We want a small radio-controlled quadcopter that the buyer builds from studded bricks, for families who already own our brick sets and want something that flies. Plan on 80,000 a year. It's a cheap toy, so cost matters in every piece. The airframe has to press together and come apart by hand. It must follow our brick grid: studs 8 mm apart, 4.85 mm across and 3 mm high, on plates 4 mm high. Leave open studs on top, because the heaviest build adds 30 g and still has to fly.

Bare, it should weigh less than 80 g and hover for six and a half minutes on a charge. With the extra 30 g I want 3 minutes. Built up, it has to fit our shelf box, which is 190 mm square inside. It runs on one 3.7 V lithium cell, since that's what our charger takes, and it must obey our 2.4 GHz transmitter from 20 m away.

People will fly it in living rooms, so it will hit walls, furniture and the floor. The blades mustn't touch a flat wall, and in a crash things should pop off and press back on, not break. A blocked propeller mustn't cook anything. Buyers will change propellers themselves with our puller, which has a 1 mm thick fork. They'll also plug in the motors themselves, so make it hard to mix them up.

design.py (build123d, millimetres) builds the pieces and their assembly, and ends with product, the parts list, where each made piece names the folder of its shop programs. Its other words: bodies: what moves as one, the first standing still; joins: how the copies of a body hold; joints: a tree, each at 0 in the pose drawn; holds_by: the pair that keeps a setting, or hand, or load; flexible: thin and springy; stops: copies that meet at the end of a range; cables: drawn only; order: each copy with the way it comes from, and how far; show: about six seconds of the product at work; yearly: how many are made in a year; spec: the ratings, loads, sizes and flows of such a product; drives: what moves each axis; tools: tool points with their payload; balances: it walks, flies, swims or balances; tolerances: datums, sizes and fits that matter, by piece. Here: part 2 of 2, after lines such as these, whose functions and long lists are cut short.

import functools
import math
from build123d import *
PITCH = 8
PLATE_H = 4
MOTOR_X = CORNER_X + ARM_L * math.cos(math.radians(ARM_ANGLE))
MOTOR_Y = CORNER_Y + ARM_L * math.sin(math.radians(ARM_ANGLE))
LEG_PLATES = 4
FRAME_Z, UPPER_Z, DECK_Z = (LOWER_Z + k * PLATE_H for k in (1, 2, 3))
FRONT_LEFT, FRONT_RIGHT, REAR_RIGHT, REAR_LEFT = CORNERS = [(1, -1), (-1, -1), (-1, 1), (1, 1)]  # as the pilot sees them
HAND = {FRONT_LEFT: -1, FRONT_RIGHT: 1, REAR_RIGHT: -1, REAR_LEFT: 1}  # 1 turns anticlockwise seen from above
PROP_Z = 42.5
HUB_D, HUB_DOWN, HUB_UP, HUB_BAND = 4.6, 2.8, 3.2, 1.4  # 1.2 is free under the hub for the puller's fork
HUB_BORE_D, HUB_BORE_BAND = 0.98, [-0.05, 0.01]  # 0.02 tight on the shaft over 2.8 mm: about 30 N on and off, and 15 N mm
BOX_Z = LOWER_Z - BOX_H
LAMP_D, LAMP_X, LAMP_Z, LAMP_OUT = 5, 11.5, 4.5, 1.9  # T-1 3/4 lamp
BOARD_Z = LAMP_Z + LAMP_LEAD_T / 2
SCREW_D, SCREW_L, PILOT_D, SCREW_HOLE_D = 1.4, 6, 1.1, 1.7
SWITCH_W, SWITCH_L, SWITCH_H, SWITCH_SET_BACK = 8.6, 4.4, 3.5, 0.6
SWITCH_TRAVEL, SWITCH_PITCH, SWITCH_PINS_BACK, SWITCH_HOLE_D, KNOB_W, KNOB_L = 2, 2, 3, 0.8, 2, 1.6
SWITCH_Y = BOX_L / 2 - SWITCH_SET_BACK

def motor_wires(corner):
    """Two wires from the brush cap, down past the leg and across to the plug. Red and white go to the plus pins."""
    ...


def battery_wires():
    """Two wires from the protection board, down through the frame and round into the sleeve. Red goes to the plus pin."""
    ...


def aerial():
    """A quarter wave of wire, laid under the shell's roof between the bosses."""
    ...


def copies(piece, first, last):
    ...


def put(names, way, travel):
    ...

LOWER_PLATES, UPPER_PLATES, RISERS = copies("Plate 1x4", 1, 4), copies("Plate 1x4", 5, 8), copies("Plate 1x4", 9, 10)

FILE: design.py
LEG_LAYERS = [copies("Plate 1x2", 4 * level + 1, 4 * level + 4) for level in range(LEG_PLATES)]
# The box hangs on two more of the deck's strips: with end studs only, they leave the cell its room
BOX_PLATES, DECK = copies("Deck strip", 3, 4), copies("Plate 1x5", 1, 2) + copies("Deck strip", 1, 2)
PODS, CAPS = copies("Motor pod", 1, 4), copies("Pod cap", 1, 4)
STATORS, ROTORS = ([f"Motor {half}{kind}-{k}" for k in (1, 2) for kind in ("", " CCW")] for half in ("stator", "rotor"))
SOCKETS, PLUGS, LAMPS = copies("Motor socket", 1, 4), copies("Motor plug", 1, 4), copies("Front LED", 1, 2)
PROPELLERS = ["Front propeller A-1", "Front propeller B-1", "Rear propeller A-1", "Rear propeller B-1"]
AXES = ["front left rotor", "front right rotor", "rear right rotor", "rear left rotor"]
UP, DOWN = [0, 0, 1], [0, 0, -1]
BLUE, BLACK = "#3fa4ee plastic", "black plastic"
MOTOR = "coreless brushed DC motor 8520, 8.5 x 20, 3.7 V 2 A, 50000 rpm, 0.5 ohm winding, 1 mm shaft"
MOTOR_CW, MOTOR_CCW = f"{MOTOR}, clockwise, red and blue leads AWG 26", f"{MOTOR}, anticlockwise, white and black leads AWG 26"
BATTERY = "LiPo battery 652442, 3.7 V 0.48 Ah 30C, with protection board"
BATTERY_LEAD = "BT2.0 plug, 2 poles, 9 A, with leads AWG 22 and heat-shrink sleeve"
SWITCH = "slide switch SPDT, right angle, 6 V 0.3 A"


def spin(*turns):
    return {axis: HAND[corner] * 360 * n for axis, corner, n in zip(AXES, CORNERS, turns)}


product = {
    "name": "Building-brick mini quadcopter (toy drone)",
    "yearly": 80000,
    "pieces": {
        "Centre frame": {"folder": "centre_frame", "material": "ABS", "finish": BLUE},
        "Plate 1x2": {"folder": "plate_1x2", "material": "ABS", "finish": BLACK},
        "Plate 1x4": {"folder": "plate_1x4", "material": "ABS", "finish": BLACK},
        "Plate 1x5": {"folder": "plate_1x5", "material": "ABS", "finish": BLACK},
        "Deck strip": {"folder": "deck_strip", "material": "ABS", "finish": BLACK},
        "Motor pod": {"folder": "motor_pod", "material": "ABS", "finish": BLUE},
        "Pod cap": {"folder": "pod_cap", "material": "ABS", "finish": BLUE},
        "Front propeller A": {"folder": "propeller_a", "material": "PP", "finish": "#4fbcff plastic"},
        "Front propeller B": {"folder": "propeller_b", "material": "PP", "finish": "#4fbcff plastic"},
        "Rear propeller A": {"folder": "propeller_a", "material": "PP", "finish": BLACK},
        "Rear propeller B": {"folder": "propeller_b", "material": "PP", "finish": BLACK},
        "Guard": {"folder": "guard", "material": "PP", "finish": BLACK, "flexible": True},
        "Box shell": {"folder": "box_shell", "material": "ABS", "finish": BLUE},
        "Box cover": {"folder": "box_cover", "material": "ABS", "finish": BLUE},
        "Control board": {"folder": "control_board", "material": "FR4", "finish": "green plastic"},
        "Cell pad": {"folder": "cell_pad", "material": "foam", "finish": "black foam"},  # self-adhesive EPDM sponge
        "Motor stator": {"bought": MOTOR_CW, "material": "steel", "finish": "nickel", "grams": 4.2},
        "Motor rotor": {"bought": MOTOR_CW, "material": "copper", "finish": "copper", "grams": 0.8},
        "Motor stator CCW": {"bought": MOTOR_CCW, "material": "steel", "finish": "nickel", "grams": 4.2},
        "Motor rotor CCW": {"bought": MOTOR_CCW, "material": "copper", "finish": "copper", "grams": 0.8},
        "Cover screw": {"bought": f"TAPPING {SCREW_D}x{SCREW_L}"},
        "Front LED": {"bought": f"LED {LAMP_D}", "finish": "#7fd8ff clear"},
        "Motor socket": {"bought": "Molex PicoBlade 53048-0210 socket, 2 poles, 2.5 A", "material": "PA6", "finish": "white plastic", "grams": 0.1},
        "Motor plug": {"bought": "Molex PicoBlade 51021-0200 plug, 2 poles, 2.5 A", "material": "PA6", "finish": "white plastic", "grams": 0.05},
        "Battery socket": {"bought": "BT2.0 right-angle socket, 2 poles, 9 A", "material": "PA6", "finish": "white plastic", "grams": 0.2},
        "Battery plug": {"bought": BATTERY_LEAD, "material": "PA6", "finish": "white plastic", "grams": 0.15},
        "Lead sleeve": {"bought": BATTERY_LEAD, "material": "HDPE", "finish": BLACK, "grams": 0.05},
        "Switch case": {"bought": SWITCH, "material": "steel", "finish": "nickel", "grams": 0.3},
        "Switch slider": {"bought": SWITCH, "material": "PA6", "finish": BLACK, "grams": 0.05},
        "Battery cell": {"bought": BATTERY, "material": "aluminium", "finish": "aluminium", "grams": 13},
        "Battery protection": {"bought": BATTERY, "material": "FR4", "finish": "#d9a441 plastic", "grams": 0.8},
    },
    "bodies": {"airframe": ["Centre frame-1"], **{axis: [rotor, prop] for axis, rotor, prop in zip(AXES, ROTORS, PROPELLERS)}, "slider": ["Switch slider-1"]},
    "joins": [
        *[[plate, other, "press"] for plate in BOX_PLATES for other in ("Box shell-1", "Centre frame-1")],
        *[[plate, other, "press"] for plates in (LOWER_PLATES, UPPER_PLATES) for plate, pod in zip(plates, PODS) for other in ("Centre frame-1", pod)],
        *[[lower, upper, "press"] for below, above in zip(LEG_LAYERS, [*LEG_LAYERS[1:], LOWER_PLATES]) for lower, upper in zip(below, above)],
        *[[riser, other, "press"] for riser in RISERS for other in ("Centre frame-1", *DECK)],
        # The pod's floor takes a landing and a propeller that is pressed on, the cap's lip takes thrust and puller, and the ribs the torque
        *[[stator, pod, "press"] for stator, pod in zip(STATORS, PODS)],
        *[[cap, pod, "snap"] for cap, pod in zip(CAPS, PODS)],
        *[[rotor, prop, "press"] for rotor, prop in zip(ROTORS, PROPELLERS)],
        *[["Guard-1", pod, "snap"] for pod in PODS],
        ["Cell pad-1", "Battery cell-1", "glue"],
        ["Cell pad-1", "Centre frame-1", "rests"],  # in the tray, from which it presses the cell against the deck with about 2 N
        *[[part, "Control board-1", "solder"] for part in (*SOCKETS, *LAMPS, "Battery socket-1", "Switch case-1")],
        *[[plug, socket, "press"] for plug, socket in zip([*PLUGS, "Battery plug-1"], [*SOCKETS, "Battery socket-1"])],
    ],
    "joints": [
        *[{"name": axis, "type": "hinge", "on": "airframe", "moves": axis, "at": [sx * MOTOR_X, sy * MOTOR_Y, PROP_Z], "axis": UP} for axis, (sx, sy) in zip(AXES, CORNERS)],
        {"name": "power switch", "type": "slide", "on": "airframe", "moves": "slider", "at": [0, SWITCH_Y, BOX_Z + BOARD_Z - SWITCH_H / 2], "axis": [1, 0, 0], "range": [0, SWITCH_TRAVEL],
         "holds_by": ["Switch slider-1", "Switch case-1"]},
    ],
    "stops": [{"joint": "power switch", "at": end, "between": ["Switch slider-1", "Switch case-1"]} for end in (0, SWITCH_TRAVEL)],
    # The ratings are the motor's own; it gives its peak, from 4.3 A, only for the 20 ms before the controller cuts in. Hover takes 19,500 rpm and 1 N mm.
    # The four lift 124 g on a full cell and 115 g at 3.7 V. The payload is the kit's heaviest build: it takes 1.4 N mm,
    # which is over the rating, for the few minutes of a charge
    "drives": [{"joint": axis, "by": [stator, rotor], "rated": 0.0011, "peak": 0.003, "speed": 36000 * 6, "brake": False} for axis, stator, rotor in zip(AXES, STATORS, ROTORS)],
    "tools": [{"on": "Deck strip-1", "at": [-PITCH / 2, 0, DECK_Z + PLATE_H], "payload_kg": 0.03}],
    "balances": True,  # it flies
    # A propeller's bore is gauged so that it never comes out as large as the shaft
    "tolerances": {copy[:-2]: {"features": [{"at": [0, 0, -HUB_BAND], "size": HUB_BORE_BAND}]} for copy in PROPELLERS},
    # VBAT: the cell, 3.7 V and 14 A, through its protection board, the red and black wires, the battery plug, J5 and the shunt R19: 4.1 A in hover, 7.3 A with the payload.
    # +3V0: regulator U4 behind the slide switch SW1, 3.0 V, 40 mA, for controller U1, inertial sensor U2, receiver U3 and current amplifier U5. No motor current passes the switch.
    # Motors, in the order of AXES: low-side MOSFETs Q1 to Q4 with flyback diodes D1 to D4, sockets J1 to J4, a pair of wires each, 2.3 to 2.5 A at full throttle.
    # U1 reads each motor's current through U5, and holds it to its plug's 2.5 A and the sum to the battery plug's 9 A. A blocked propeller draws up to 7 A:
    # U1 cuts all four within 20 ms, in which the winding warms by 2 K, and starts them again once the throttle has been closed.
    # U1 also reckons each can's heat from its motor's current, and lands the craft before a can could burn a hand.
    # Lamps: D5 and D6 on VBAT, switched by Q5, about 10 mA each. Aerial: a wire on the pad J6.
    # With the switch off the pull-downs hold all gates low; the battery plug cuts everything.
    "cables": [*[wire for corner in CORNERS for wire in motor_wires(corner)], *battery_wires(), aerial()],
    "order": [
        {"group": "board", "steps": [
            {"put": ["Control board-1"]},
            put([*SOCKETS, "Battery socket-1"], DOWN, 10),
            put(["Switch case-1", "Switch slider-1"], DOWN, 10),
            put(LAMPS, [0, -1, 0], 12),
        ]},
        {"put": ["Box shell-1"]},
        put(["@board"], DOWN, 15),
        put(["Box cover-1"], DOWN, 15),
        put(copies("Cover screw", 1, 4), DOWN, 12),
        put(BOX_PLATES, UP, 10),
        put(["Centre frame-1"], UP, 10),
        put(LOWER_PLATES, DOWN, 10),
        *[step for k, (pod, stator, rotor, cap) in enumerate(zip(PODS, STATORS, ROTORS, CAPS), 1) for step in (
            {"group": f"drive {k}", "steps": [{"put": [pod]}, put([stator, rotor], UP, 25), put([cap], UP, 20)]},
            put([f"@drive {k}"], UP, 15))],
        put(UPPER_PLATES, UP, 20),
        *[put(layer, DOWN, 10) for layer in LEG_LAYERS[::-1]],
        put(RISERS, UP, 10),
        {"group": "pack", "steps": [{"put": ["Battery cell-1", "Battery protection-1"]}, put(["Cell pad-1"], DOWN, 10)]},
        put(["@pack"], UP, 20),
        *[put([plate], UP, 10) for plate in DECK],
        put(["Guard-1"], UP, 25),
        put(PROPELLERS, UP, 10),
        *[put([plug], [sx, 0, 0], 6) for plug, (sx, _) in zip(PLUGS, CORNERS)],
        put(["Battery plug-1", "Lead sleeve-1"], [1, 0, 0], 8),
    ],
    "show": [
        {"move": {"power switch": SWITCH_TRAVEL}, "seconds": 0.3},  # off
        {"move": {"power switch": 0}, "seconds": 0.3},  # on
        {"light": True, "seconds": 0.4},
        {"move": spin(1, 1, 1, 1), "seconds": 1},  # idle
        {"move": spin(7, 7, 7, 7), "seconds": 2, "steady": True},  # climb
        {"move": spin(9, 9, 11, 11), "seconds": 1, "steady": True},  # pitch forward
        {"move": spin(13, 11, 15, 13), "seconds": 1, "steady": True},  # yaw
    ],
    "spec": {"grams": 70, "size": [172, 172, 46], "volts": 3.7, "watts": 16, "run_hours": 0.11},
}
